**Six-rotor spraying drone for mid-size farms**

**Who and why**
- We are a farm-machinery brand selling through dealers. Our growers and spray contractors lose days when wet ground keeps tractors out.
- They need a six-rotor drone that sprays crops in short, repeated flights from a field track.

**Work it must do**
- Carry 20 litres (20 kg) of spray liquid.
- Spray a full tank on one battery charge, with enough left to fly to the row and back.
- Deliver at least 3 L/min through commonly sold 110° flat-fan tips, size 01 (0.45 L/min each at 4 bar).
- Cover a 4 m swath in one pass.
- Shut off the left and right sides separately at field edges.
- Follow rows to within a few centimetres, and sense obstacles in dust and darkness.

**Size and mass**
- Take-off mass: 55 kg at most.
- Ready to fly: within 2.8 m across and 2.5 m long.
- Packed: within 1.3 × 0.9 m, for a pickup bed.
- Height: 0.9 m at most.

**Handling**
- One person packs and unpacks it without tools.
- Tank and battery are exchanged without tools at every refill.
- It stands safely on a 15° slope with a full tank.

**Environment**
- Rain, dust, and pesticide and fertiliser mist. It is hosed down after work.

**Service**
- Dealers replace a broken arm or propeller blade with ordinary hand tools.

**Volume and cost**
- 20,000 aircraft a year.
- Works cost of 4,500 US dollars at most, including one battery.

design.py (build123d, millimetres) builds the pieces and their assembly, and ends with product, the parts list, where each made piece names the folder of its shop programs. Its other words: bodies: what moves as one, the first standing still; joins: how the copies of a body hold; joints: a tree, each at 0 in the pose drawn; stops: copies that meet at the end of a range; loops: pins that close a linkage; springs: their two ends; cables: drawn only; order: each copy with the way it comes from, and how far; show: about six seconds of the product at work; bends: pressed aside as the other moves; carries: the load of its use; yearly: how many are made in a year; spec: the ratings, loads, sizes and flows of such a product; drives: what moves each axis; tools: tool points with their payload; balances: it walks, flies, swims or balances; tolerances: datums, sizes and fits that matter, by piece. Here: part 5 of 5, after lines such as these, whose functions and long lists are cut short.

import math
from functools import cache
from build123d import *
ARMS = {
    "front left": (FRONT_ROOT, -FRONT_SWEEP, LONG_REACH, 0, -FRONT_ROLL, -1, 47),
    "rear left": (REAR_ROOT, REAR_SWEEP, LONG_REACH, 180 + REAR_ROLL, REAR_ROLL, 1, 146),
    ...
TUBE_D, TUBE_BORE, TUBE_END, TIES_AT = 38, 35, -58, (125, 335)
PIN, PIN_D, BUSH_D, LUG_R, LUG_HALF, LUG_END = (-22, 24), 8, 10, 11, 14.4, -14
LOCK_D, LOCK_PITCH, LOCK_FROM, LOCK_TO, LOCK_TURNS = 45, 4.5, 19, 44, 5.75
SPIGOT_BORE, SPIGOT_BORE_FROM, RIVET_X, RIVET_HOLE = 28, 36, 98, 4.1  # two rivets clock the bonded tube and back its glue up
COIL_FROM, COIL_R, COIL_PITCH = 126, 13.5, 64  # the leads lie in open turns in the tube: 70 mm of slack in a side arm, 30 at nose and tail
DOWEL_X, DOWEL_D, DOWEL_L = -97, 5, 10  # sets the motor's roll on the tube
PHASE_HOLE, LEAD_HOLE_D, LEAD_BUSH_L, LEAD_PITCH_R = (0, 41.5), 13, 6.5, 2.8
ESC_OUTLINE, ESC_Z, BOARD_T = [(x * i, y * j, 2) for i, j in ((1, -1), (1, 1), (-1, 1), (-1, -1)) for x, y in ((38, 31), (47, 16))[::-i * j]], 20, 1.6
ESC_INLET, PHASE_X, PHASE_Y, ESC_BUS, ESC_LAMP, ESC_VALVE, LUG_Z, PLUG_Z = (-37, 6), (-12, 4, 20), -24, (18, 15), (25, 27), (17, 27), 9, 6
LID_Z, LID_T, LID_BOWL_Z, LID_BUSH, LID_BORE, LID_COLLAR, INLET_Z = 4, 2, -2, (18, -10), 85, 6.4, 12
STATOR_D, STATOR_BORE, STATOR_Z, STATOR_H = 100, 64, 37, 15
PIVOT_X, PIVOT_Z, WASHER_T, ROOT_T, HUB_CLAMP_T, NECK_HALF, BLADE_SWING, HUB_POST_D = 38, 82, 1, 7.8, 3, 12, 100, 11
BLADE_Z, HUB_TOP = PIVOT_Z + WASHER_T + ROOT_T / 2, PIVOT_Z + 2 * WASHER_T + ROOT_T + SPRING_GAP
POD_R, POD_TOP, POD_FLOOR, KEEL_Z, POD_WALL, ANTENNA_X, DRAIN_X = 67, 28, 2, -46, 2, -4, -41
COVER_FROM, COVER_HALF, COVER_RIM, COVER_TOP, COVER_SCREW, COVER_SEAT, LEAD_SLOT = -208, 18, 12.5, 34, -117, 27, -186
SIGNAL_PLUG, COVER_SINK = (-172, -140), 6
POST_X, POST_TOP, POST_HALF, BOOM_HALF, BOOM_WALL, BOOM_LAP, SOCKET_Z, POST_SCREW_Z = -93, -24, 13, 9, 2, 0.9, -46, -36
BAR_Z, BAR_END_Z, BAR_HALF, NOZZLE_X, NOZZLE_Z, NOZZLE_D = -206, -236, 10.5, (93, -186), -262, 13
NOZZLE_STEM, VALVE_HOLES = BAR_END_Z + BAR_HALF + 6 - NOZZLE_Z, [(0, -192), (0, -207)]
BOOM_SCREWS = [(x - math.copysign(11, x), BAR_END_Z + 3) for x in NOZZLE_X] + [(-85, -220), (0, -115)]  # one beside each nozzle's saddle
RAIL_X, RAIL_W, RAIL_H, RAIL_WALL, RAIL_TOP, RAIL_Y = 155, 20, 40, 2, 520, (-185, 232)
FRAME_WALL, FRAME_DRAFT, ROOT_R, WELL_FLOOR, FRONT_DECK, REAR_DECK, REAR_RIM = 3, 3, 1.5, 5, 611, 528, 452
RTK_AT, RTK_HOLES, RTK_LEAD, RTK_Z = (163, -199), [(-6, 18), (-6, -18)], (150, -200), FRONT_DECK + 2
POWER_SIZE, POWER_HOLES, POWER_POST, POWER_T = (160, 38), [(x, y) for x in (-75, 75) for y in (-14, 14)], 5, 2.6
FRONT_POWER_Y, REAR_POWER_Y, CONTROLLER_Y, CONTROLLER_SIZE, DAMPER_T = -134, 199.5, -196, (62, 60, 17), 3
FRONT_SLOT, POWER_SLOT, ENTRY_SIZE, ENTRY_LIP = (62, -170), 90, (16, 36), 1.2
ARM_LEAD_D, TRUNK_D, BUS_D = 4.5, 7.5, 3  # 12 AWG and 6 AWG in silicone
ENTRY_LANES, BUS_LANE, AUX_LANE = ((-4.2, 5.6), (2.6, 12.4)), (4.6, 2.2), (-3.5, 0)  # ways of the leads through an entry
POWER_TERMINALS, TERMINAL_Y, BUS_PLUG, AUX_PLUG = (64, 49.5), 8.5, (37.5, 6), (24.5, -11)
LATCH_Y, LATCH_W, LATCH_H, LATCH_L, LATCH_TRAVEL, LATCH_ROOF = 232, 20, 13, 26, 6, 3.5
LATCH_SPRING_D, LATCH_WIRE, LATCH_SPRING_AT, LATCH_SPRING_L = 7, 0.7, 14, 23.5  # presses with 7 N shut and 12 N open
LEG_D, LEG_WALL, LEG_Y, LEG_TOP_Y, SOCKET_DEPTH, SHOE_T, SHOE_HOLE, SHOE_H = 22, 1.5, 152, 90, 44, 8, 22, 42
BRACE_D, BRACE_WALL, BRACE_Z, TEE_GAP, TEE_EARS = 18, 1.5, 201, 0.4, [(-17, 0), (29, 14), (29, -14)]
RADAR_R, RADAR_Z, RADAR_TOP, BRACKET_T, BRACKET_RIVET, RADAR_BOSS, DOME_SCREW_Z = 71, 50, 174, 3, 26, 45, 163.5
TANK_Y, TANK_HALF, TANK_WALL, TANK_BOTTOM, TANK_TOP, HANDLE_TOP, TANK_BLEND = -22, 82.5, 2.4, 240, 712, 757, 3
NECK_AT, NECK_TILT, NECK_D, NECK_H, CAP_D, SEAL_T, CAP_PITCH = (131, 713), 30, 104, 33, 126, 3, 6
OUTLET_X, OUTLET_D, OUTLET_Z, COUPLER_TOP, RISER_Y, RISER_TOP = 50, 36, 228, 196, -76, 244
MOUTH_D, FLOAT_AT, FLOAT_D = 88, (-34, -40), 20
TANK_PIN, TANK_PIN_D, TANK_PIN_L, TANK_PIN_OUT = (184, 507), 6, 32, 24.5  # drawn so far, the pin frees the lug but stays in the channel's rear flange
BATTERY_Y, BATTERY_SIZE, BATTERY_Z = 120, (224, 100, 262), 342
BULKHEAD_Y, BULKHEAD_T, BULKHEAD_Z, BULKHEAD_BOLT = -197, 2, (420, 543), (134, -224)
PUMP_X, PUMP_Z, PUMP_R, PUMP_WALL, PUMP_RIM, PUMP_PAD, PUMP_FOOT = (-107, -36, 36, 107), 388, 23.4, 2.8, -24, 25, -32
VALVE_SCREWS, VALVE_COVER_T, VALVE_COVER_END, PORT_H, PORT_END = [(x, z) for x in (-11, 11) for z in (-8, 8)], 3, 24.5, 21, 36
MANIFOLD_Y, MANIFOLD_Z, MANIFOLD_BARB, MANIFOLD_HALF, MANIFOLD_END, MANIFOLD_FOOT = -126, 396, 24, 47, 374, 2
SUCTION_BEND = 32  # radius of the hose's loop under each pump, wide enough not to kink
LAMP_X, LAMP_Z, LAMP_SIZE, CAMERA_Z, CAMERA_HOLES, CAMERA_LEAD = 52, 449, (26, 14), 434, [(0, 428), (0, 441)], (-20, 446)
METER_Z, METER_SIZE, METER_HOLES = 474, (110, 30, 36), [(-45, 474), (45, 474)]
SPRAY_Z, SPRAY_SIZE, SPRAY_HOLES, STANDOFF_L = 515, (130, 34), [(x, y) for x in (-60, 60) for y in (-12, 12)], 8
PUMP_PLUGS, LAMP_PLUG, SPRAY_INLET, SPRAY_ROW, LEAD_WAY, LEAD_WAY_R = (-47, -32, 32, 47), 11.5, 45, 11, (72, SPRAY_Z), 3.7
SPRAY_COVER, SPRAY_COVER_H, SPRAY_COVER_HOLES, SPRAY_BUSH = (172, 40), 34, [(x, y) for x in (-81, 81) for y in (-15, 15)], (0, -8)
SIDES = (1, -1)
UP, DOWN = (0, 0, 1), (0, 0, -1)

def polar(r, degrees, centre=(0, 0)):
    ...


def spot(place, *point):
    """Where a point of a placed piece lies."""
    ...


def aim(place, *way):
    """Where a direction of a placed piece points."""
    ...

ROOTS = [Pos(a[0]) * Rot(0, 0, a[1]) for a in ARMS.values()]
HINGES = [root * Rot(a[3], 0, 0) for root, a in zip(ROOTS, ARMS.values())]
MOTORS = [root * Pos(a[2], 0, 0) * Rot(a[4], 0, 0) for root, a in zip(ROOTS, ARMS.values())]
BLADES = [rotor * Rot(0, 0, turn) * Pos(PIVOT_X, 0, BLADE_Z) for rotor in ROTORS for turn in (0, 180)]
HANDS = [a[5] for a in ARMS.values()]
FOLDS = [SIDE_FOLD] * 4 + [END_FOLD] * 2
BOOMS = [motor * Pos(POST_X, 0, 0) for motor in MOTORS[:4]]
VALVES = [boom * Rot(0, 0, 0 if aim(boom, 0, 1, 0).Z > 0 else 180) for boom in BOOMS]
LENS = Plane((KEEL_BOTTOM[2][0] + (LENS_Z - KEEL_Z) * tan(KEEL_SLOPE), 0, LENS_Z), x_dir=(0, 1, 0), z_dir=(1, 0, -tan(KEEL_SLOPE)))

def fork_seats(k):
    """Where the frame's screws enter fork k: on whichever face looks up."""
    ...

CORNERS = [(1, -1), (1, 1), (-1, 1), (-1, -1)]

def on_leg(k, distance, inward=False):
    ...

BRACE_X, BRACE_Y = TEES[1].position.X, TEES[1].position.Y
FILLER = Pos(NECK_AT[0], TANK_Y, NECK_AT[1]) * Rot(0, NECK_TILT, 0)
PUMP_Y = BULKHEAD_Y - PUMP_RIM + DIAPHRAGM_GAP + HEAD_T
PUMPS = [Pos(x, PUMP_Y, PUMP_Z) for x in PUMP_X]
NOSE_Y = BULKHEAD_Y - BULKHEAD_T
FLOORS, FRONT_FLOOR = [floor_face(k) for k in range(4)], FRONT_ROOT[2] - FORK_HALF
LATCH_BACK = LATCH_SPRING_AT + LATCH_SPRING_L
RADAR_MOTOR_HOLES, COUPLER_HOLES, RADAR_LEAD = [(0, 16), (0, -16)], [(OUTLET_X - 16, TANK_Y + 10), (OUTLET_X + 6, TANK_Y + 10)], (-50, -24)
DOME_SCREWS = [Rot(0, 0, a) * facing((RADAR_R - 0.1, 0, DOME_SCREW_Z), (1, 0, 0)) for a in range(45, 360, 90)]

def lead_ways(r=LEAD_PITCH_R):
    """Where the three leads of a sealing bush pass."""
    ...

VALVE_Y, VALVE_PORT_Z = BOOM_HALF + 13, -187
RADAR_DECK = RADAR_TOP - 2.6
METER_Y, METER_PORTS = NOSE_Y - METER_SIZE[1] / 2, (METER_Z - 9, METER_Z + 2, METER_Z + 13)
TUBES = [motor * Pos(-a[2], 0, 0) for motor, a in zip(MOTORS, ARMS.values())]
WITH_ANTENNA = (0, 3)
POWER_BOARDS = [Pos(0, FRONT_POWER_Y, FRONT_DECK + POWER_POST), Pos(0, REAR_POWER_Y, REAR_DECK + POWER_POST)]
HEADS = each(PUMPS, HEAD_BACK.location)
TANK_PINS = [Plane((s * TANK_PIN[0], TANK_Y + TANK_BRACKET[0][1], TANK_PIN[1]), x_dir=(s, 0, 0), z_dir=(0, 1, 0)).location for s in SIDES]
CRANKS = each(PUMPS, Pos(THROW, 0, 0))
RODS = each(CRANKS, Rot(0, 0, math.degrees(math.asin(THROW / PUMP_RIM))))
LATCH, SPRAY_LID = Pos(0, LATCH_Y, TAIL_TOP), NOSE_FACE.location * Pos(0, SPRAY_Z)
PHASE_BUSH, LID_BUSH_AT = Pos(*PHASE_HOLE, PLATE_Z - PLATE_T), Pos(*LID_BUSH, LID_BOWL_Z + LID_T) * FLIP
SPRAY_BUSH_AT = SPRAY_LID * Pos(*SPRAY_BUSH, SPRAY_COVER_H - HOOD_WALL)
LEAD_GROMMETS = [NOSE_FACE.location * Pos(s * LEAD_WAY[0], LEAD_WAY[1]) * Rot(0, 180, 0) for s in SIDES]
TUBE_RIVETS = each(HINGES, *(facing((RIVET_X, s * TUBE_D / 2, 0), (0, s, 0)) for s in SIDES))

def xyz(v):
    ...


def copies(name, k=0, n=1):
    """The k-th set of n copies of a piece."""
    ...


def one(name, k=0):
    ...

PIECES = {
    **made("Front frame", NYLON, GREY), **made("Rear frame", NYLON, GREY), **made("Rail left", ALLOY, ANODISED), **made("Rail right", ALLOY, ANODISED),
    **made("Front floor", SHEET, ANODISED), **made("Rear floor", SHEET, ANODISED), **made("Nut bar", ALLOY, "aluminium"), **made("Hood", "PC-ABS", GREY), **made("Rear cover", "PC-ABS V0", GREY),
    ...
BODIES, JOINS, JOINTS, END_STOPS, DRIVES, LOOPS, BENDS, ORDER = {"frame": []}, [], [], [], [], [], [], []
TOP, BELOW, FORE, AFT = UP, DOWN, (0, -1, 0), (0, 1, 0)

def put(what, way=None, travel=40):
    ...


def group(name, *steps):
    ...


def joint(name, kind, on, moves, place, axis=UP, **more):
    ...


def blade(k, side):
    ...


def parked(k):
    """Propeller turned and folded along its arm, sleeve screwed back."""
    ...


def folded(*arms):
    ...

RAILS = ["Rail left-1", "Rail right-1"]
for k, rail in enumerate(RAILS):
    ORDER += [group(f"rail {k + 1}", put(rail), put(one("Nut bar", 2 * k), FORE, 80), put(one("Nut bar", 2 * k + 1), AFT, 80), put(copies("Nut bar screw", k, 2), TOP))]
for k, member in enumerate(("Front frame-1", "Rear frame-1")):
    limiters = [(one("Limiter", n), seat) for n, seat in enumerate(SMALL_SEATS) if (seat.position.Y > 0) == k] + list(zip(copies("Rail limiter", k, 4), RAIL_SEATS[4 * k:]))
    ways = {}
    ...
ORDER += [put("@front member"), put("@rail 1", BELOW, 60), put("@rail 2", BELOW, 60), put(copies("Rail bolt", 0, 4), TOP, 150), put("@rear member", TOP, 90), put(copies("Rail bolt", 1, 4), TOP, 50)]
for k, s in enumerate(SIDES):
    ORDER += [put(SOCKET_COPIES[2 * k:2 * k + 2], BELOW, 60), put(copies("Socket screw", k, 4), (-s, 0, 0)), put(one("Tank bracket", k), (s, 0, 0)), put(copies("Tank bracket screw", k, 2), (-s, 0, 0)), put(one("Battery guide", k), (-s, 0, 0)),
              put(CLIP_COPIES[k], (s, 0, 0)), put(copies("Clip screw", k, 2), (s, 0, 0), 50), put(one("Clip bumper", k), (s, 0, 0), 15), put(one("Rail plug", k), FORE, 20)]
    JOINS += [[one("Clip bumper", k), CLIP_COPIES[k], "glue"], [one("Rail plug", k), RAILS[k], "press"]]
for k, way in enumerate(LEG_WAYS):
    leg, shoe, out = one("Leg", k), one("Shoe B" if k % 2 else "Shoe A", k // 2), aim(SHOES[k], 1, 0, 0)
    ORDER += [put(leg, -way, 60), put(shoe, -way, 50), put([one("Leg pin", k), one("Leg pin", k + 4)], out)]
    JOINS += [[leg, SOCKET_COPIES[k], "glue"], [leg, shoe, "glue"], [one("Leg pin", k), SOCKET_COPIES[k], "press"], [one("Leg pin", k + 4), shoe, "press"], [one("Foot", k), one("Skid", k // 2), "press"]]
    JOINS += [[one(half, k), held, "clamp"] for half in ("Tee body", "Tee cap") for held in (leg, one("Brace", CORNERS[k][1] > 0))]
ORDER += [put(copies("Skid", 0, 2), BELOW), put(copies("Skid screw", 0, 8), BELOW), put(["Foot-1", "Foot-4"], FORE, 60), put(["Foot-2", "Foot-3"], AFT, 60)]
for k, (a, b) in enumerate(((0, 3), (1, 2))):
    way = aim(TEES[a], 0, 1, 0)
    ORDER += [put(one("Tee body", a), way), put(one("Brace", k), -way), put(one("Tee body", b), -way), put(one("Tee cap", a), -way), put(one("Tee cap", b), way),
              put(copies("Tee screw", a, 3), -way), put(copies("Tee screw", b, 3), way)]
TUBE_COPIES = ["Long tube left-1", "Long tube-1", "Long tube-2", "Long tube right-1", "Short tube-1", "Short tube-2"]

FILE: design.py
for k, name in enumerate(ARMS):
    hinge, up, out, side = HINGES[k], aim(MOTORS[k], *UP), aim(MOTORS[k], 1, 0, 0), aim(MOTORS[k], 0, 1, 0)
    c = lambda piece, k=k: one(piece, k)
    arm_tube_copy, clamp = TUBE_COPIES[k], c("Boom clamp") if k < 4 else one("Mount clamp", k - 4)
    rivets, (phase_bush, lid_bush) = copies("Tube rivet", k, 2), copies("Lead grommet", k, 2)
    outer_rings, inner_rings, washers = copies("Bearing outer ring", k, 2), copies("Bearing inner ring", k, 2), copies("Blade washer", k, 4)
    if k in WITH_ANTENNA:
        keel = [one(piece, WITH_ANTENNA.index(k)) for piece in ("Rod antenna", "Antenna nut")]
    else:
        keel = [one("Pod plug", [n for n in range(6) if n not in WITH_ANTENNA].index(k))]
        JOINS += [[keel[0], c("Pod"), "press"]]
    BODIES[f"{name} arm"] = [arm_tube_copy, clamp, phase_bush, lid_bush, *rivets, *outer_rings, *keel] + [n for piece in ("Clamp screw", "Motor screw", "Controller screw", "Pod screw") for n in copies(piece, k, 4)] + [
        c(piece) for piece in ("Knuckle", "Hinge bush", "Knuckle bush", "Motor mount", "Mount pin", "Motor base", "Stator", "Bearing spacer", "Bore circlip", "Thermal pad", "Speed controller",
                               "Inlet seal", "Controller gasket", "Controller lid", "Pod", "Lens", "Arm lamp", "Signal plug", "Lead cover", "Lead cover screw")]
    BODIES[f"{name} sleeve"] = [c("Lock sleeve")]
    BODIES[f"{name} bell"] = [c(piece) for piece in ("Bell", "Magnet ring", "Motor shaft", "Inner spacer", "Circlip", "Hub", "Hub clamp")] + inner_rings + washers + copies("Blade spring", k, 2) + copies("Hub screw", k, 4) + copies("Pivot bolt", k, 2)
    first = {**parked(1), **parked(2), **folded(1, 2)} if k in (0, 3) else {}
    joint(f"{name} fold", "hinge", "frame", f"{name} arm", hinge * Pos(*PIN), range=[0, FOLDS[k]], after={**first, **parked(k)}, holds_by=[c("Lock sleeve"), c("Fork")])
    joint(f"{name} lock", "screw", f"{name} arm", f"{name} sleeve", hinge, (1, 0, 0), pitch=LOCK_PITCH, range=[0, 360 * LOCK_TURNS], comes_out=True)
    joint(f"{name} rotor", "hinge", f"{name} arm", f"{name} bell", MOTORS[k] * Pos(0, 0, STATOR_Z))
    END_STOPS += [{"joint": f"{name} fold", "at": at, "between": [c("Knuckle"), c(stop)]} for at, stop in ((0, "Fork"), (FOLDS[k], "Stop pin"))]
    END_STOPS += [{"joint": f"{name} lock", "at": 0, "between": [c("Lock sleeve"), c("Fork")]}]
    DRIVES += [{"joint": f"{name} rotor", "by": [c("Stator"), c("Magnet ring")], "rated": 5, "peak": 5.9, "speed": 19400, "brake": False}]
    for n in (0, 1):
        swing = f"{name} blade {n + 1}"
        BODIES[swing] = [blade(k, n), one("Blade bush", 2 * k + n)]
        JOINS += [[*BODIES[swing], "press"]]
        joint(swing, "hinge", f"{name} bell", swing, BLADES[2 * k + n], range=[-BLADE_SWING, BLADE_SWING], holds_by=[washers[2 * n + 1], blade(k, n)])
        END_STOPS += [{"joint": swing, "at": s * BLADE_SWING, "between": [blade(k, n), c("Hub")]} for s in SIDES]
    JOINS += [[c(a), c(b), how] for a, b, how in (("Hinge pin", "Fork", "press"), ("Stop pin", "Fork", "press"), ("Hinge bush", "Knuckle", "press"), ("Stator", "Motor base", "glue"), ("Magnet ring", "Bell", "glue"),
                                                  ("Motor shaft", "Bell", "press"), ("Circlip", "Motor shaft", "snap"), ("Bore circlip", "Motor base", "snap"), ("Inlet seal", "Motor mount", "glue"),
                                                  ("Knuckle bush", "Knuckle", "glue"), ("Mount pin", "Motor mount", "press"), ("Lens", "Pod", "glue"), ("Arm lamp", "Lens", "glue"))]
    JOINS += [[phase_bush, c("Motor mount"), "press"], [lid_bush, c("Controller lid"), "press"], *([n, c("Knuckle"), "stake"] for n in rivets)]
    JOINS += [[arm_tube_copy, c("Knuckle"), "glue"], [c("Motor mount"), arm_tube_copy, "clamp"], [clamp, arm_tube_copy, "clamp"], [c("Signal plug"), arm_tube_copy, "glue"]]
    JOINS += [[n, c("Motor base"), "press"] for n in outer_rings] + [[n, c("Motor shaft"), "press"] for n in inner_rings]
    pin_way = aim(hinge, *UP)
    steps = [put(c("Knuckle")), put(c("Hinge bush"), pin_way), put(c("Knuckle bush"), -out), put(c("Fork"), aim(hinge, 0, -1, 0), 80), put([c("Hinge pin"), c("Stop pin")], pin_way, 50),
             put(c("Lock sleeve"), out, 125), put(arm_tube_copy, out, 85), *(put(n, aim(at, *UP), 20) for n, at in zip(rivets, TUBE_RIVETS[2 * k:])),
             group(f"{name} bell", put(c("Bell")), put(c("Motor shaft"), up, 60), put(c("Magnet ring"), -up)),
             group(f"{name} drive", put(c("Motor base")), put([outer_rings[1], inner_rings[1]], -up), put([c("Bearing spacer"), c("Inner spacer")], -up), put([outer_rings[0], inner_rings[0]], -up), put(c("Bore circlip"), -up, 15), put(c("Stator"), up),
                   put(f"@{name} bell", up, 50), put(c("Circlip"), -up, 15), put(c("Motor mount"), -up), put(copies("Motor screw", k, 4), -up), put(c("Mount pin"), up, 15), put(phase_bush, -up), put(c("Thermal pad"), -up),
                   put(c("Speed controller"), -up), put(copies("Controller screw", k, 4), -up), put(c("Inlet seal"), -up)),
             put(f"@{name} drive", up, 50), put(clamp, -up), put(copies("Clamp screw", k, 4), -up),
             group(f"{name} pod", put(c("Pod")), put(c("Lens"), aim(MOTORS[k] * LENS.location, *DOWN), 15), put(c("Arm lamp"), aim(MOTORS[k] * LENS.location, *DOWN), 15), put(keel[0], -up, 20), *(put(n, up, 20) for n in keel[1:])),
             put(c("Controller gasket"), -up), group(f"{name} lid", put(c("Controller lid")), put(lid_bush, up, 20)), put(f"@{name} lid", -up),
             put(f"@{name} pod", -up, 70), put(copies("Pod screw", k, 4), -up), put(c("Signal plug"), up), put(c("Lead cover"), up), put(c("Lead cover screw"), up)]
    if k < 4:
        nozzles, caps, halves, valve_way = copies("Nozzle body", k, 2), copies("Nozzle cap", k, 2), [c("Boom half right"), c("Boom half left")], aim(VALVES[k], 0, 1, 0)
        boom_screws, ties = copies("Boom screw", k, len(BOOM_SCREWS)), copies("Hose tie", k, len(TIES_AT))
        BODIES[f"{name} arm"] += [*halves, *nozzles, *caps, *boom_screws, *ties, *copies("Valve screw", k, 2), c("Bleed valve"), c("Post screw")]
        JOINS += [[n, arm_tube_copy, "tie"] for n in ties]
        steps += [group(f"{name} boom", put(halves[0]), put(nozzles, side), put(halves[1], side), put(boom_screws, -side), put(caps, -up), put(c("Bleed valve"), valve_way), put(copies("Valve screw", k, 2), -valve_way)),
                  put(f"@{name} boom", -up), put(c("Post screw"), side), {"put": ties, "in_place": "tied"}]
    fork_screws = [one("Fork screw", sum(len(fork_seats(n)) for n in range(k)) + i) for i in range(len(fork_seats(k)))]
    ORDER += [group(name, *steps), put(f"@{name}", BELOW, 90), put(fork_screws, aim(fork_seats(k)[0], *UP), 45)]
    ORDER += [put(c("Hub"), up), put(washers[::2], up), put([blade(k, 0), blade(k, 1)], up), put(copies("Blade bush", k, 2), up), put(washers[1::2], up), put(copies("Blade spring", k, 2), up),
              put(c("Hub clamp"), up), put(copies("Pivot bolt", k, 2), up), put(copies("Hub screw", k, 4), up)]
for k, (floor, forks) in enumerate((("Front floor-1", (0, 3)), ("Rear floor-1", (1, 2)))):
    nuts = copies("Floor nut", k, 2)
    JOINS += [[nut, floor, "press"] for nut in nuts]
    ORDER += [group(f"floor {k + 1}", put(floor), *(put(nut, -FLOORS[n].z_dir, 10) for nut, n in zip(nuts, forks))), put(f"@floor {k + 1}", BELOW, 45)]
    ORDER += [step for side, n in enumerate(forks) for step in (put(copies("Floor screw", n, 3), -FLOORS[n].z_dir, 20), put(one("Floor bolt", 2 * k + side), FLOORS[n].z_dir, 20))]

# Pumps and nose
PUMP_STEPS = []
for k, pump in enumerate(PUMPS):
    c, name = lambda piece, k=k: one(piece, k), f"pump {k + 1}"
    BODIES[f"{name} crank"] = [c("Pump rotor"), c("Eccentric"), c("Set screw"), c("Crank inner ring")]
    BODIES[f"{name} piston"] = [c("Pump rod"), c("Crank outer ring")]
    joint(name, "hinge", "frame", f"{name} crank", pump * Pos(0, 0, PUMP_PAD))
    joint(f"{name} rod", "hinge", f"{name} crank", f"{name} piston", CRANKS[k])
    LOOPS += [{"between": ["frame", f"{name} piston"], "type": "slot", "at": xyz(spot(RODS[k], 0, PUMP_RIM, 0)), "axis": UP, "along": AFT}]
    DRIVES += [{"joint": name, "by": [c("Pump motor"), c("Pump rotor")], "rated": 0.15, "peak": 0.3, "speed": 12000, "brake": False}]
    JOINS += [[c("Crank inner ring"), c("Eccentric"), "press"], [c("Crank outer ring"), c("Pump rod"), "glue"], [c("Tail bearing"), c("Pump housing"), "press"]]
    PUMP_STEPS += [group(f"{name} drive", put([c("Pump motor"), c("Pump rotor")]), put(c("Eccentric"), BELOW, 50), put(c("Set screw"), (1, 0, 0), 10), put([c("Crank inner ring"), c("Crank outer ring")], BELOW)),
                   group(name, put(c("Pump housing")), put(c("Tail bearing"), TOP, 50), put(c("Pump rod"), FORE, 60), put(f"@{name} drive", TOP, 50), put(copies("Pump motor screw", k, 2), TOP, 60),
                         put(c("Diaphragm"), FORE), put(c("Pump head"), FORE), put(copies("Head screw", k, 4), FORE),
                         put([c("Suction valve"), c("Relief valve"), c("Delivery valve")], FORE), put(c("Valve gasket"), FORE), put(c("Valve cover"), FORE), put(copies("Valve cover screw", k, 4), FORE)),
                   put(f"@{name}", BELOW, 90), put(copies("Pump screw", k, 2), FORE)]
SPRAY_BUSH_COPY = one("Lead grommet", 2 * len(ARMS))
JOINS += [[n, "Bulkhead-1", "press"] for piece, count in (("Bulkhead nut", 2), ("Stay nut", 2), ("Nose nut", 4), ("Standoff", 4)) for n in copies(piece, 0, count)] + [[SPRAY_BUSH_COPY, "Spray cover-1", "press"]]
ORDER += [group("nose unit", put("Bulkhead-1"), put(copies("Bulkhead nut", 0, 2), BELOW, 10), *(put(one("Stay nut", k), (-s, 0, 0), 10) for k, s in enumerate(SIDES)), put(copies("Nose nut", 0, 4), AFT),
                put(copies("Standoff", 0, 4), AFT), put([*copies("Grommet", 0, 2), "Camera grommet-1"], AFT), put("Spray board-1", FORE), put(copies("Spray board screw", 0, 4), FORE), put("Spray gasket-1", FORE),
                group("spray cover", put("Spray cover-1"), put(SPRAY_BUSH_COPY, AFT)), put("@spray cover", FORE), put(copies("Spray cover screw", 0, 4), AFT),
                put("Flow meter-1", FORE), put(copies("Nose unit screw", 0, 2), AFT), *PUMP_STEPS, put("Camera-1", FORE), put("Suction manifold-1", AFT, 70), put(copies("Nose unit screw", 1, 2), AFT),
                put(copies("Long spacer", 0, 2) + copies("Short spacer", 0, 2), FORE),
                group("nose cover", put("Nose cover-1"), put(copies("Spotlight", 0, 2), AFT, 90), put(copies("Spotlight screw", 0, 4), AFT, 60)), put("@nose cover", FORE, 90), put(copies("Nose screw", 0, 4), FORE, 90)),
          put("@nose unit", BELOW, 70), put(copies("Bulkhead screw", 0, 2), TOP, 90), *(put(one("Stay screw", k), (s, 0, 0)) for k, s in enumerate(SIDES))]

# Avionics, radar, tank and battery
WELL_PLUGS = copies("Deck plug", 0, 4) + copies("Wedge plug", 0, 2)
TANK_FITTINGS = ["Outlet flange-1", "Level float-1", *copies("Tank foot", 0, 4)]
BODIES.update({"scanner": ["Radar rotor-1", "Radar antenna-1", *copies("Radar antenna screw", 0, 2)], "tank": ["Tank-1", "Outlet valve-1", "Outlet gasket-1", "Filling sieve-1", *TANK_FITTINGS],
               "cap": ["Tank cap-1", "Cap seal-1", "Vent valve-1"], "battery": ["Battery-1"], "latch": ["Latch bolt-1"]})
joint("radar", "hinge", "frame", "scanner", Pos(0, 0, RADAR_DECK - 15))
for k, at in enumerate(TANK_PINS):
    BODIES[f"tank pin {k + 1}"] = [one("Tank pin", k)]
    joint(f"tank pin {k + 1}", "slide", "frame", f"tank pin {k + 1}", at, range=[0, TANK_PIN_OUT], holds_by=[one("Tank pin", k), one("Tank bracket", k)])
    END_STOPS += [{"joint": f"tank pin {k + 1}", "at": end, "between": [one("Tank pin", k), one(stop, k)]} for end, stop in ((0, "Tank bracket"), (TANK_PIN_OUT, "Tank pin stop"))]
    JOINS += [[one("Tank pin stop", k), one("Tank bracket", k), "press"]]
joint("tank lift", "slide", "frame", "tank", Pos(0, TANK_Y, RAIL_TOP), range=[0, 450], comes_out=True, after={f"tank pin {k + 1}": TANK_PIN_OUT for k in (0, 1)}, holds_by=["Tank pin-1", "Tank-1"])
joint("filler", "screw", "tank", "cap", FILLER, pitch=CAP_PITCH, range=[0, 1080], comes_out=True)
joint("battery latch", "slide", "frame", "latch", LATCH * Pos(0, LATCH_L / 2, LATCH_H / 2), AFT, range=[0, LATCH_TRAVEL])
joint("battery lift", "slide", "frame", "battery", Pos(0, BATTERY_Y, RAIL_TOP), range=[0, 250], comes_out=True, after={"battery latch": LATCH_TRAVEL}, holds_by=["Latch bolt-1", "Battery-1"])
END_STOPS += [{"joint": "battery latch", "at": at, "between": ["Latch bolt-1", "Latch housing-1"]} for at in (0, LATCH_TRAVEL)]
SPRINGS = [{"copy": "Latch spring-1", "from": ["frame", xyz(spot(LATCH, 0, LATCH_BACK, LATCH_H / 2))], "to": ["latch", xyz(spot(LATCH, 0, LATCH_SPRING_AT, LATCH_H / 2))]}]
END_STOPS += [{"joint": "tank lift", "at": 0, "between": ["Tank-1", RAILS[0]]}, {"joint": "battery lift", "at": 0, "between": ["Battery-1", RAILS[0]]}, {"joint": "filler", "at": 0, "between": ["Cap seal-1", "Tank-1"]}]
DRIVES += [{"joint": "radar", "by": ["Radar motor-1", "Radar rotor-1"], "rated": 0.05, "peak": 0.1, "speed": 5400, "brake": False}]
JOINS += [["Damper-1", "Front frame-1", "glue"]] + [[n, "Flight controller-1", "snap"] for n in copies("Avionics grommet", 0, 2)] + [[n, "Front frame-1", "press"] for n in WELL_PLUGS]
JOINS += [["Vent valve-1", "Tank cap-1", "snap"], ["Radar grommet-1", "Radar base-1", "snap"], ["Battery connector-1", "Power board-2", "solder"]]
JOINS += [[n, "Tank-1", "weld"] for n in TANK_FITTINGS] + [["Filling sieve-1", "Tank-1", "rests"]]
JOINS += [[one(piece, k), member, "press"] for piece in ("Cable entry", "Trunk entry") for k, member in enumerate(("Front frame-1", "Rear frame-1"))]
JOINS += [["Entry plug-1", "Cable entry-2", "press"], ["Entry plug-2", "Trunk entry-2", "press"]]
JOINS += [[one("Bracket rivet", k), one("Brace", j > 0), "stake"] for k, (i, j) in enumerate(CORNERS)]
JOINS += [[n, "Bulkhead-1", "snap"] for n in (*copies("Grommet", 0, 2), "Camera grommet-1")]
BENDS += [["Clip bumper-1", TUBE_COPIES[0]], ["Clip bumper-2", TUBE_COPIES[3]]]
FILLER_WAY = aim(FILLER, *UP)
ORDER += [put(copies("Cable entry", 0, 2) + copies("Trunk entry", 0, 2), TOP), put(copies("Entry plug", 0, 2), TOP), put("Power board-1", TOP),
          group("inlet board", put("Power board-2"), put("Battery connector-1", TOP)), put("@inlet board", TOP), put(copies("Board screw", 0, 8), TOP), put(copies("Connector screw", 0, 2), TOP),
          put(["Connector gasket-1", "Rear gasket-1", "Hood gasket-1"], TOP, 60), put("Rear cover-1", TOP, 60), put(copies("Rear cover screw", 0, 2), TOP),
          put("Damper-1", TOP), group("avionics", put("Flight controller-1"), put(copies("Avionics grommet", 0, 2), TOP)), put("@avionics", TOP), put(copies("Avionics screw", 0, 2), TOP),
          put(WELL_PLUGS, TOP), put("Hood-1", TOP, 60), put(copies("Hood screw", 0, 4), TOP, 50), put(copies("RTK antenna", 0, 2), TOP), put(copies("RTK screw", 0, 4), TOP, 90),
          group("bolt", put("Latch bolt-1"), put("Latch spring-1", AFT)), group("latch", put("Latch housing-1"), put("@bolt", BELOW)), put("@latch", TOP), put(copies("Latch screw", 0, 2), TOP),
          group("radar", put("Radar base-1"), put("Radar grommet-1", TOP), put(["Radar motor-1", "Radar rotor-1"], BELOW), put(copies("Radar motor screw", 0, 2), TOP),
                put("Radar bracket-1", TOP, 70), put(copies("Radar screw", 0, 2), TOP), put(["Tank coupler-1", "Level sensor-1"], TOP), put(copies("Coupler screw", 0, 2) + copies("Sensor screw", 0, 2), BELOW),
                put("Radar antenna-1", BELOW), put(copies("Radar antenna screw", 0, 2), BELOW),
                put("Dome gasket-1", BELOW, 130), put("Radar dome-1", BELOW, 130), *(put(one("Dome screw", k), aim(at, *UP), 20) for k, at in enumerate(DOME_SCREWS))),
          put("@radar", BELOW, 70), put(copies("Bracket rivet", 0, 4), BELOW, 20),
          group("cap", put("Tank cap-1"), put(["Cap seal-1", "Vent valve-1"], -FILLER_WAY)),
          group("tank", put("Tank-1"), put(TANK_FITTINGS, BELOW, 60), put("Outlet gasket-1", BELOW), put("Outlet valve-1", BELOW, 70), put("Filling sieve-1", FILLER_WAY, 70),
                {**put("@cap", FILLER_WAY, 3 * CAP_PITCH), "lead": CAP_PITCH, "at": xyz(FILLER.position)}),
          put("@tank", TOP, 450), put(copies("Tank pin", 0, 2), AFT), *(put(one("Tank pin stop", k), (s, 0, 0), 20) for k, s in enumerate(SIDES)), {**put("Battery-1", TOP, 280), "aside": {"Latch bolt-1": [0, LATCH_TRAVEL, 0]}}]


# Cables and hoses
# Hoses are held on their barbs by clips and leads end in plugs or lugs, which are not drawn
RED, BLACK, WHITE = "red rubber", "black rubber", "#e6e6e2 plastic"
OUTWARD, INWARD = (1, 0, 0), (-1, 0, 0)
CABLES = []


def run(body, place, *points):
    """Points (x, y, z) or (x, y, z, way) of a cable on one body."""
    return [(body, spot(place, *p[:3]), aim(place, *p[3]) if len(p) > 3 else None) for p in points]


def on_frame(side, *points):
    """The same on the frame, for its left or right side."""
    return run("frame", Location(), *((side * p[0], *p[1:3], *((side * w[0], *w[1:]) for w in p[3:])) for p in points))


def backward(points):
    return [(body, at, None if way is None else -way) for body, at, way in reversed(points)]


def with_ways(points):
    """Where no way is given, the cable follows its neighbours."""
    runs = [(b[1] - a[1]).normalized() for a, b in zip(points, points[1:])]
    return [(body, at, (before + after if way is None else way).normalized()) for (body, at, way), before, after in zip(points, runs[:1] + runs, runs + runs[-1:])]


def beside(points, across, above):
    """One wire of a bundle."""
    return [(body, at + Vector(UP).cross(way).normalized() * across + Vector(0, 0, above), way) for body, at, way in with_ways(points)]


def cable(d, finish, points):
    CABLES.append({"d": d, "finish": finish, "through": [[body, xyz(at), xyz(way)] for body, at, way in with_ways(points)]})


def through_entry(side, lane, hand=1):
    """Down through a hole of an entry, in a power board's coordinates."""
    return [(side * (POWER_SLOT + lane[0]), hand * lane[1], z - POWER_POST, DOWN) for z in (ENTRY_LIP, -FRAME_WALL - 3)]


def from_terminal(board, side, inner, pole):
    """From a screw terminal of a power board down through the deck."""
    x, y, out = side * POWER_TERMINALS[inner], pole * TERMINAL_Y, (side, 0, 0)
    over = [(x, y, LUG_Z + 3, (side, 0.2 * pole, 0.6)), (side * 70, pole * 12, 18.8, out)] if inner else [(x, y, LUG_Z, out), (side * 72, pole * 7, LUG_Z + 0.7, out)]
    return run("frame", POWER_BOARDS[board], *over, *through_entry(side, ENTRY_LANES[inner], pole))


def from_hub(board, side, inner):
    """From a bus plug of a power board down through the deck."""
    x, lane = side * BUS_PLUG[0], SIDES[inner]
    y, out = lane * BUS_LANE[1], (side, 0, 0)
    return run("frame", POWER_BOARDS[board], (x, lane * BUS_PLUG[1], PLUG_Z + 2, UP), (x + side * 11, y, 19, out), (side * 80, y, 19, out), *through_entry(side, BUS_LANE, lane))


def from_fuse(side):
    """From a fused plug of the front power board down through the deck."""
    out = (side, 0, 0)
    return run("frame", POWER_BOARDS[0], (side * AUX_PLUG[0], AUX_PLUG[1], 13, (side, 0.7, 0.2)), (side * 50, 0, 14.5, out), (side * 70, 0, 13, out), *through_entry(side, AUX_LANE))


def slack(k, angle):
    """Open turns of one lead in the tube of arm k; they close up as the fold draws the lead out of the knuckle."""
    turns = [polar(COIL_R, angle + 90 * n) for n in range(1, 8 if k < 4 else 4)]
    straight = [(COIL_FROM + 2.2 * COIL_PITCH, *polar(COIL_R / 2, angle), OUTWARD)] * (k < 4)
    return run(f"{list(ARMS)[k]} arm", ROOTS[k], *((COIL_FROM + n * COIL_PITCH / 4, y, z, (COIL_PITCH / math.tau, -z, y)) for n, (y, z) in enumerate(turns)), *straight)


def through(body, bush, n, length=LEAD_BUSH_L, r=LEAD_PITCH_R):
    """Through way n of a sealing bush, from its flange."""
    return run(body, bush, *((*lead_ways(r)[n], z, UP) for z in (-1, length)))


# Supply and drivers
#   51.8 V (58.8 V full), 285 A peak, 150 A in a loaded hover: battery, with its own switch, fuse and protection > 300 A blade connector, soldered in the rear power board.
#   51.8 V, 147 A peak: rear power board > 180 A terminals and a 6 AWG trunk (155 A) > front power board. All that hangs on this rail is made of 100 V parts, behind a suppressor on each power board.
#   51.8 V, 46 A peak an arm: power board > 12 AWG pair in the tube > speed controller > three 14 AWG phase leads > stator.
#     No encoder, no brake: the rotor's angle is worked out from three two-way phase currents, the three phase voltages and the supply's voltage.
#   51.8 V, 8 A, fused: front power board > spray board > a four-core lead (supply, return, speed, tacho) to the driver in each pump motor, 0.8 A each, and the radar with its scanner motor, 0.4 A.
#   51.8 V, 1 A, fused: front power board > flight controller, which feeds the RTK antennas and the camera at 5 V through their coaxial leads, and both rod antennas.
#   12 V, 1 A: converter of each speed controller > its gate drivers, the arm lamp and the bleed valve, each on a low-side switch and a two-core lead.
#   12 V, 1 A: converter of the spray board > flow meter and both spotlights, each on its own lead, and the level sensor, on a branch of the radar's lead.
#   CAN bus: flight controller > hubs on both power boards > every speed controller, the spray board and the radar.
#   Stop: the battery's switch cuts every rail; on a stop command or a silent bus the controllers turn their bridges off.
FRONT_WAY = [(92, -142, 583), (112, -166, 570), (134, -184, 569.5), (155, -191.5, 570.5), (172, -197.5, 578)]
REAR_WAY = [(94, 197, 496), (114, 194, 474), (150, 190, 467), (174, 187, 470)]
NOSE_WAY = [(84, -140, 576), (58, -142, 569), (26, -145, 569), (7, -170, 570), (0, -241, 569)]
TAIL_WAY = [(85, 198, 496), (74, 202, 475), (56, 204, 469), (24, 205, 476), (4, 211, 497), (0, 229, 511)]
TRUNK_WAY = [(100, -134, 545), (122, -134, 482), (142, -114, 451), (149, -70, 445), (152, TANK_Y, 445), (149, 90, 445), (141, 140, 438), (120, 176, 440), (99, 196, 472)]
ARM_WAYS = [(0, 1, 0, FRONT_WAY), (1, 1, 0, REAR_WAY), (1, -1, 0, REAR_WAY), (0, -1, 0, FRONT_WAY), (0, 1, 1, NOSE_WAY), (1, 1, 1, TAIL_WAY)]  # board, side, inner terminals, way
ESC_LUG_Z, ESC_PLUG_Z, METER_BARB = ESC_Z - LUG_Z + 1, ESC_Z - PLUG_Z, METER_SIZE[0] / 2 + 8

for pole, colour in ((1, RED), (-1, BLACK)):
    cable(TRUNK_D, colour, from_terminal(0, -1, 1, pole) + beside(on_frame(-1, *TRUNK_WAY), 0, 3.9 * pole) + backward(from_terminal(1, -1, 1, pole)))
cable(BUS_D, BLACK, from_hub(0, -1, 1) + beside(on_frame(-1, *TRUNK_WAY), 0, -9.4) + backward(from_hub(1, -1, 1)))

for k, (name, (board, side, inner, way)) in enumerate(zip(ARMS, ARM_WAYS)):
    arm, motor = f"{name} arm", MOTORS[k]
    bundle = on_frame(side, *way) + run(arm, ROOTS[k], (LUG_END + 2, 0, 0, OUTWARD), (RIVET_X + 2, 0, 0, OUTWARD))
    for pole, colour in ((1, RED), (-1, BLACK)):
        y = -pole * ESC_INLET[1]
        ends = run(arm, motor, (LEAD_SLOT - 8, -pole * 5, -7, OUTWARD), (DOWEL_X - 14, y, -2, OUTWARD), (TUBE_END - 8, y, INLET_Z, OUTWARD), (ESC_INLET[0] - 3, y, INLET_Z, OUTWARD))
        cable(ARM_LEAD_D, colour, from_terminal(board, side, inner, pole) + beside(bundle, -2.4 * pole, -1.5) + slack(k, 270 - 60 * pole) + ends)
    cable(BUS_D, BLACK, from_hub(board, side, inner) + beside(bundle, 0, 2.5) + slack(k, 90) + run(arm, motor, (LEAD_SLOT - 14, 2, 7, OUTWARD), (LEAD_SLOT + 11, 2, 23, OUTWARD), (SIGNAL_PLUG[0], 2, 23, OUTWARD)))
    cable(BUS_D, BLACK, run(arm, motor, (SIGNAL_PLUG[0], -2, 23, INWARD), (LEAD_SLOT + 6, -2, 23, INWARD), (LEAD_SLOT - 3.5, -2, 13.5, DOWN), (LEAD_SLOT + 6, -1, 4, OUTWARD), (DOWEL_X - 14, 0, -2, OUTWARD),
                            (TUBE_END - 6, -5, -9, OUTWARD), (2, -12, -19, OUTWARD)) + backward(through(arm, motor * LID_BUSH_AT, 1)) + run(arm, motor, (ESC_BUS[0], -ESC_BUS[1], ESC_PLUG_Z, UP)))
    for n, x in enumerate(PHASE_X):
        down = backward(through(arm, motor * PHASE_BUSH, n))
        cable(3.5, BLACK, [(arm, down[0][1] + aim(motor, 0, 0, 4), down[0][2]), down[1]] + run(arm, motor, (x, -PHASE_Y + 2, ESC_LUG_Z, (x, -18, 0))))
    cable(2, BLACK, run(arm, motor, (ESC_LAMP[0], -ESC_LAMP[1], ESC_PLUG_Z, DOWN), (ESC_LAMP[0] - 2, -18, 7.5, (-0.3, 1, -0.1))) + through(arm, motor * LID_BUSH_AT, 2) + run(arm, motor * LENS.location, (-2, 4, -2.6, UP)))
    if k in WITH_ANTENNA:
        start = on_frame(side, (CONTROLLER_SIZE[0] / 2, -180, 622, OUTWARD), (56, -167, FRONT_DECK - 2, DOWN), (74, -168, 574))
        cable(2, BLACK, start + beside(bundle[2:], 0, -5) + slack(k, 270) + run(arm, motor, (LEAD_SLOT - 8, 0, -12, OUTWARD), (-24, 0, -12, OUTWARD), (ANTENNA_X, 0, KEEL_Z + 8, DOWN)))
    if k < 4:
        hand = aim(BOOMS[k].inverse() * VALVES[k], 0, 1, 0).Y
        cable(2, BLACK, run(arm, motor, (ESC_VALVE[0], -ESC_VALVE[1], ESC_PLUG_Z, DOWN), (ESC_VALVE[0] - 1, -18, 7.5, (-0.2, 1, -0.1))) + through(arm, motor * LID_BUSH_AT, 0)
              + run(arm, motor, (0, -7, -24, INWARD), (-28, -4, -26), (DRAIN_X, 0, KEEL_Z, DOWN))
              + run(arm, BOOMS[k], (34, 0, -68), (POST_HALF + 3, 0, -112, DOWN), (POST_HALF + 3, hand * 6, -170), (30, hand * 18, -208), (12, hand * VALVE_Y, -224, INWARD)))
        if board:
            feed = on_frame(side, (METER_BARB, METER_Y, METER_PORTS[1], OUTWARD), (126, METER_Y, 474, OUTWARD), (156, -184, 465, AFT), (147.5, -LEG_TOP_Y, 462), (151, TANK_Y, 462), (147, LEG_TOP_Y, 462), (156, 132, 444))
        else:
            feed = on_frame(side, (METER_BARB, METER_Y, METER_PORTS[2], OUTWARD), (135, METER_Y, 488), (180, METER_Y + 8, 498))
        pin = spot(ROOTS[k].inverse() * HINGES[k], *PIN, 0)  # the hose crosses the fold right under its pin, so it keeps its length
        cable(10, BLACK if board else WHITE, feed + run("frame", ROOTS[k], (pin.X, pin.Y, -58)) + run(arm, TUBES[k], (55, pin.Y / 3, -44), *((x, 0, -TUBE_D / 2 - 5.2, OUTWARD) for x in TIES_AT))
              + run(arm, BOOMS[k], (-105, hand * 5, -31), (-28, hand * 21, -66), (0, hand * VALVE_Y, -135, DOWN), (0, hand * VALVE_Y, -173, DOWN)))
        for x in NOZZLE_X:
            s = math.copysign(1, x)
            cable(8, BLACK if board else WHITE, run(arm, BOOMS[k], (s * 21, hand * VALVE_Y, VALVE_PORT_Z - 5, (s, 0, 0)), (x - s * 17, 0, NOZZLE_Z + NOZZLE_STEM + 7, (s, 0, -0.25))))

PORT_Y, SPRAY_FRONT, SPRAY_BEND = HEADS[0].position.Y - PORT_H, BULKHEAD_Y - STANDOFF_L - PLUG_Z - 2, NOSE_Y - SPRAY_COVER_H + 6

def to_rear(side, n):
    """From the spray board's case back through way n of a grommet of the bulkhead; way 0 is the outer one."""
    return through("frame", LEAD_GROMMETS[side < 0], n if side > 0 else 2 - n, BULKHEAD_T + 2, LEAD_WAY_R)


cable(14, WHITE, on_frame(1, (0, RISER_Y, RISER_TOP - 3, UP), (0, RISER_Y - 4, 282), (0, MANIFOLD_Y + 6, 342), (0, MANIFOLD_Y, MANIFOLD_END + 3, UP)))
for x, plug_x in zip(PUMP_X, PUMP_PLUGS):
    side, outer = math.copysign(1, x), abs(x) > METER_SIZE[0] / 2
    inlet = PUMP_Z - PORT_END
    from_manifold = [(MANIFOLD_HALF - 3, MANIFOLD_Y, MANIFOLD_Z, OUTWARD), (abs(x) - 8, MANIFOLD_Y - 3, MANIFOLD_END - 2, (0.5, -0.25, -1))] if outer else [(MANIFOLD_BARB, MANIFOLD_Y, MANIFOLD_END + 3, DOWN)]
    cable(10, WHITE, on_frame(side, *from_manifold, (abs(x), PORT_Y + SUCTION_BEND, inlet - SUCTION_BEND, FORE), (abs(x), PORT_Y, inlet, UP), (abs(x), PORT_Y, inlet + 3, UP)))
    to_meter = [(abs(x), PORT_Y, METER_PORTS[0] - 30, UP), (abs(x) - 30, METER_Y, METER_PORTS[0], INWARD), (METER_BARB, METER_Y, METER_PORTS[0], INWARD)] if outer else [(abs(x), METER_Y, METER_Z - METER_SIZE[2] / 2 - 8, UP)]
    cable(10, WHITE, on_frame(side, (abs(x), PORT_Y, PUMP_Z + PORT_END - 3, UP), *to_meter))
    toward, row = 1 if outer else -1, SPRAY_Z - SPRAY_ROW
    cable(4, BLACK, on_frame(side, (abs(plug_x), SPRAY_FRONT, row, FORE), (abs(plug_x) + 13, SPRAY_BEND, row + (2 if outer else 7), OUTWARD)) + to_rear(side, 0 if outer else 2)
          + on_frame(side, (LEAD_WAY[0] + 3 * toward, -179, 492, DOWN), (LEAD_WAY[0] + 2 * toward, PUMP_Y + 9, 434, DOWN), (abs(x) - toward * 20, PUMP_Y + 10, PUMP_Z + PUMP_PAD + 2, (toward, 0, -0.2))))


def from_top_plug(side):
    return on_frame(side, (SPRAY_INLET, SPRAY_FRONT, SPRAY_Z + SPRAY_ROW, FORE), (SPRAY_INLET + 13, SPRAY_BEND, SPRAY_Z + SPRAY_ROW - 3, OUTWARD)) + to_rear(side, 1)


RADAR_BRANCH = (62, -56, 198)
cable(ARM_LEAD_D, BLACK, from_fuse(-1) + on_frame(-1, (80, -158, 573, (-0.4, -1, 0)), (68, -173, 592, UP), (66, -173, 612, UP), (50, -176, 626, INWARD), (CONTROLLER_SIZE[0] / 2, -184, 624, INWARD)))
cable(ARM_LEAD_D, BLACK, from_fuse(1) + on_frame(1, (80, -150, 560), (LEAD_WAY[0], -174, 524)) + backward(from_top_plug(1)))
cable(3, BLACK, on_frame(1, (0, SPRAY_FRONT, SPRAY_Z - SPRAY_ROW, FORE)) + through("frame", SPRAY_BUSH_AT, 1)
      + on_frame(1, (0, NOSE_Y - SPRAY_COVER_H - 17, METER_Z + 23, DOWN), (0, NOSE_Y - METER_SIZE[1] - 8, METER_Z + 10, AFT), (0, NOSE_Y - METER_SIZE[1], METER_Z + 10, AFT)))
cable(2.5, BLACK, on_frame(1, (-9, -220, CAMERA_LEAD[1] - 2, INWARD), *((CAMERA_LEAD[0], y, CAMERA_LEAD[1], AFT) for y in (NOSE_Y - 6, BULKHEAD_Y + 2)), (CAMERA_LEAD[0], -186, 460, UP))
      + on_frame(-1, (48, -180, 540), (58, -167, 596, UP), (56, -168, 617), (CONTROLLER_SIZE[0] / 2, -172, 625, INWARD)))
cable(4, BLACK, from_top_plug(-1) + on_frame(-1, (80, -172, 508), (102, -148, 474), (138, -128, 428))
      + run("frame", on_leg(3, 0, True), (14, -3, 365, DOWN), (14, 0, 262, DOWN)) + on_frame(-1, (BRACE_X - 62, 14 - BRACE_Y, BRACE_Z + 8), (84, 19 - BRACE_Y, BRACE_Z), RADAR_BRANCH)
      + on_frame(1, (*RADAR_LEAD, RADAR_TOP + 3, DOWN), (*RADAR_LEAD, RADAR_DECK - 2, DOWN), (-39, -18.7, RADAR_DECK - 13, (0.9, 0.43, 0)), (-21, -10, RADAR_DECK - 5, (0.9, 0.43, 0.5))))
cable(2.5, BLACK, on_frame(-1, (*RADAR_BRANCH, (-0.4, 1, 0))) + on_frame(1, (FLOAT_AT[0] - 4, FLOAT_AT[1], RADAR_BRANCH[2] - 4, OUTWARD)))
for side in SIDES:
    cable(2, BLACK, on_frame(side, (LAMP_PLUG, SPRAY_FRONT, SPRAY_Z - SPRAY_ROW, FORE)) + through("frame", SPRAY_BUSH_AT, side + 1) + on_frame(side, (30, -256, 492), (LAMP_X, -262, LAMP_Z + 9, DOWN)))
    cable(2.5, BLACK, on_frame(side, (*RTK_LEAD, RTK_Z, DOWN), (*RTK_LEAD, 592, DOWN), (144, -195, 578), (134, -190, 573), (80, -178, 574), (52, -174, 598, UP), (52, -174, FRONT_DECK, UP), (CONTROLLER_SIZE[0] / 2, -176, 622, INWARD)))

FOLD_ALL = {key: value for k in range(6) for key, value in parked(k).items()}
RUNNING = {**{f"{name} rotor": 1080 * hand for name, hand in zip(ARMS, HANDS)}, **{f"pump {k + 1}": 1080 for k in range(4)}, "radar": 720}
FLOWS = [{"of": "water", "bar": 4, "in": xyz(spot(HEADS[0], 0, 2 - PORT_END, PORT_H)), "out": xyz(spot(HEADS[0], 0, PORT_END - 2, PORT_H)), "bore": 4},
         {"of": "water", "bar": 0.05, "in": [0, TANK_Y, TANK_BOTTOM + 20], "out": [0, RISER_Y, RISER_TOP - 4], "bore": 4}]
PARKING = {key: value + RUNNING.get(key, 0) for key, value in FOLD_ALL.items()}
LOADS = [{"on": one("Hub", k), "newtons": 132, "way": xyz(aim(MOTORS[k], *UP)), "at": xyz(spot(MOTORS[k], 0, 0, BLADE_Z))} for k in (0, 1, 4)] + [{"in": "Pump head-1", "bar": 5}]

product = {
    "name": "Six-rotor spraying drone, 20 L",
    "yearly": 20000,
    "pieces": PIECES,
    "bodies": BODIES,
    "joins": JOINS,
    "joints": JOINTS,
    "stops": END_STOPS,
    "loops": LOOPS,
    "bends": BENDS,
    "springs": SPRINGS,
    "drives": DRIVES,
    "tools": [{"on": "Tank-1", "at": [0, TANK_Y, 480], "payload_kg": 20}],
    "balances": True,
    "cables": CABLES,
    "order": ORDER,
    "show": [{"move": RUNNING, "seconds": 3, "steady": True}, {"move": PARKING, "seconds": 1.5}, {"move": folded(1, 2, 4, 5), "seconds": 1.2}, {"move": folded(0, 3), "seconds": 1.2}],
    "tolerances": {"together": [["Hub", "Hub clamp"]]},  # the seats of the pivot bolts are reamed through both, which then stay a pair
    "carries": [{"on": ["Tank-1"], "newtons": 200}],
    "spec": {"grams": 27500, "volts": 51.8, "watts": 8300, "flows": FLOWS, "loads": LOADS},
}
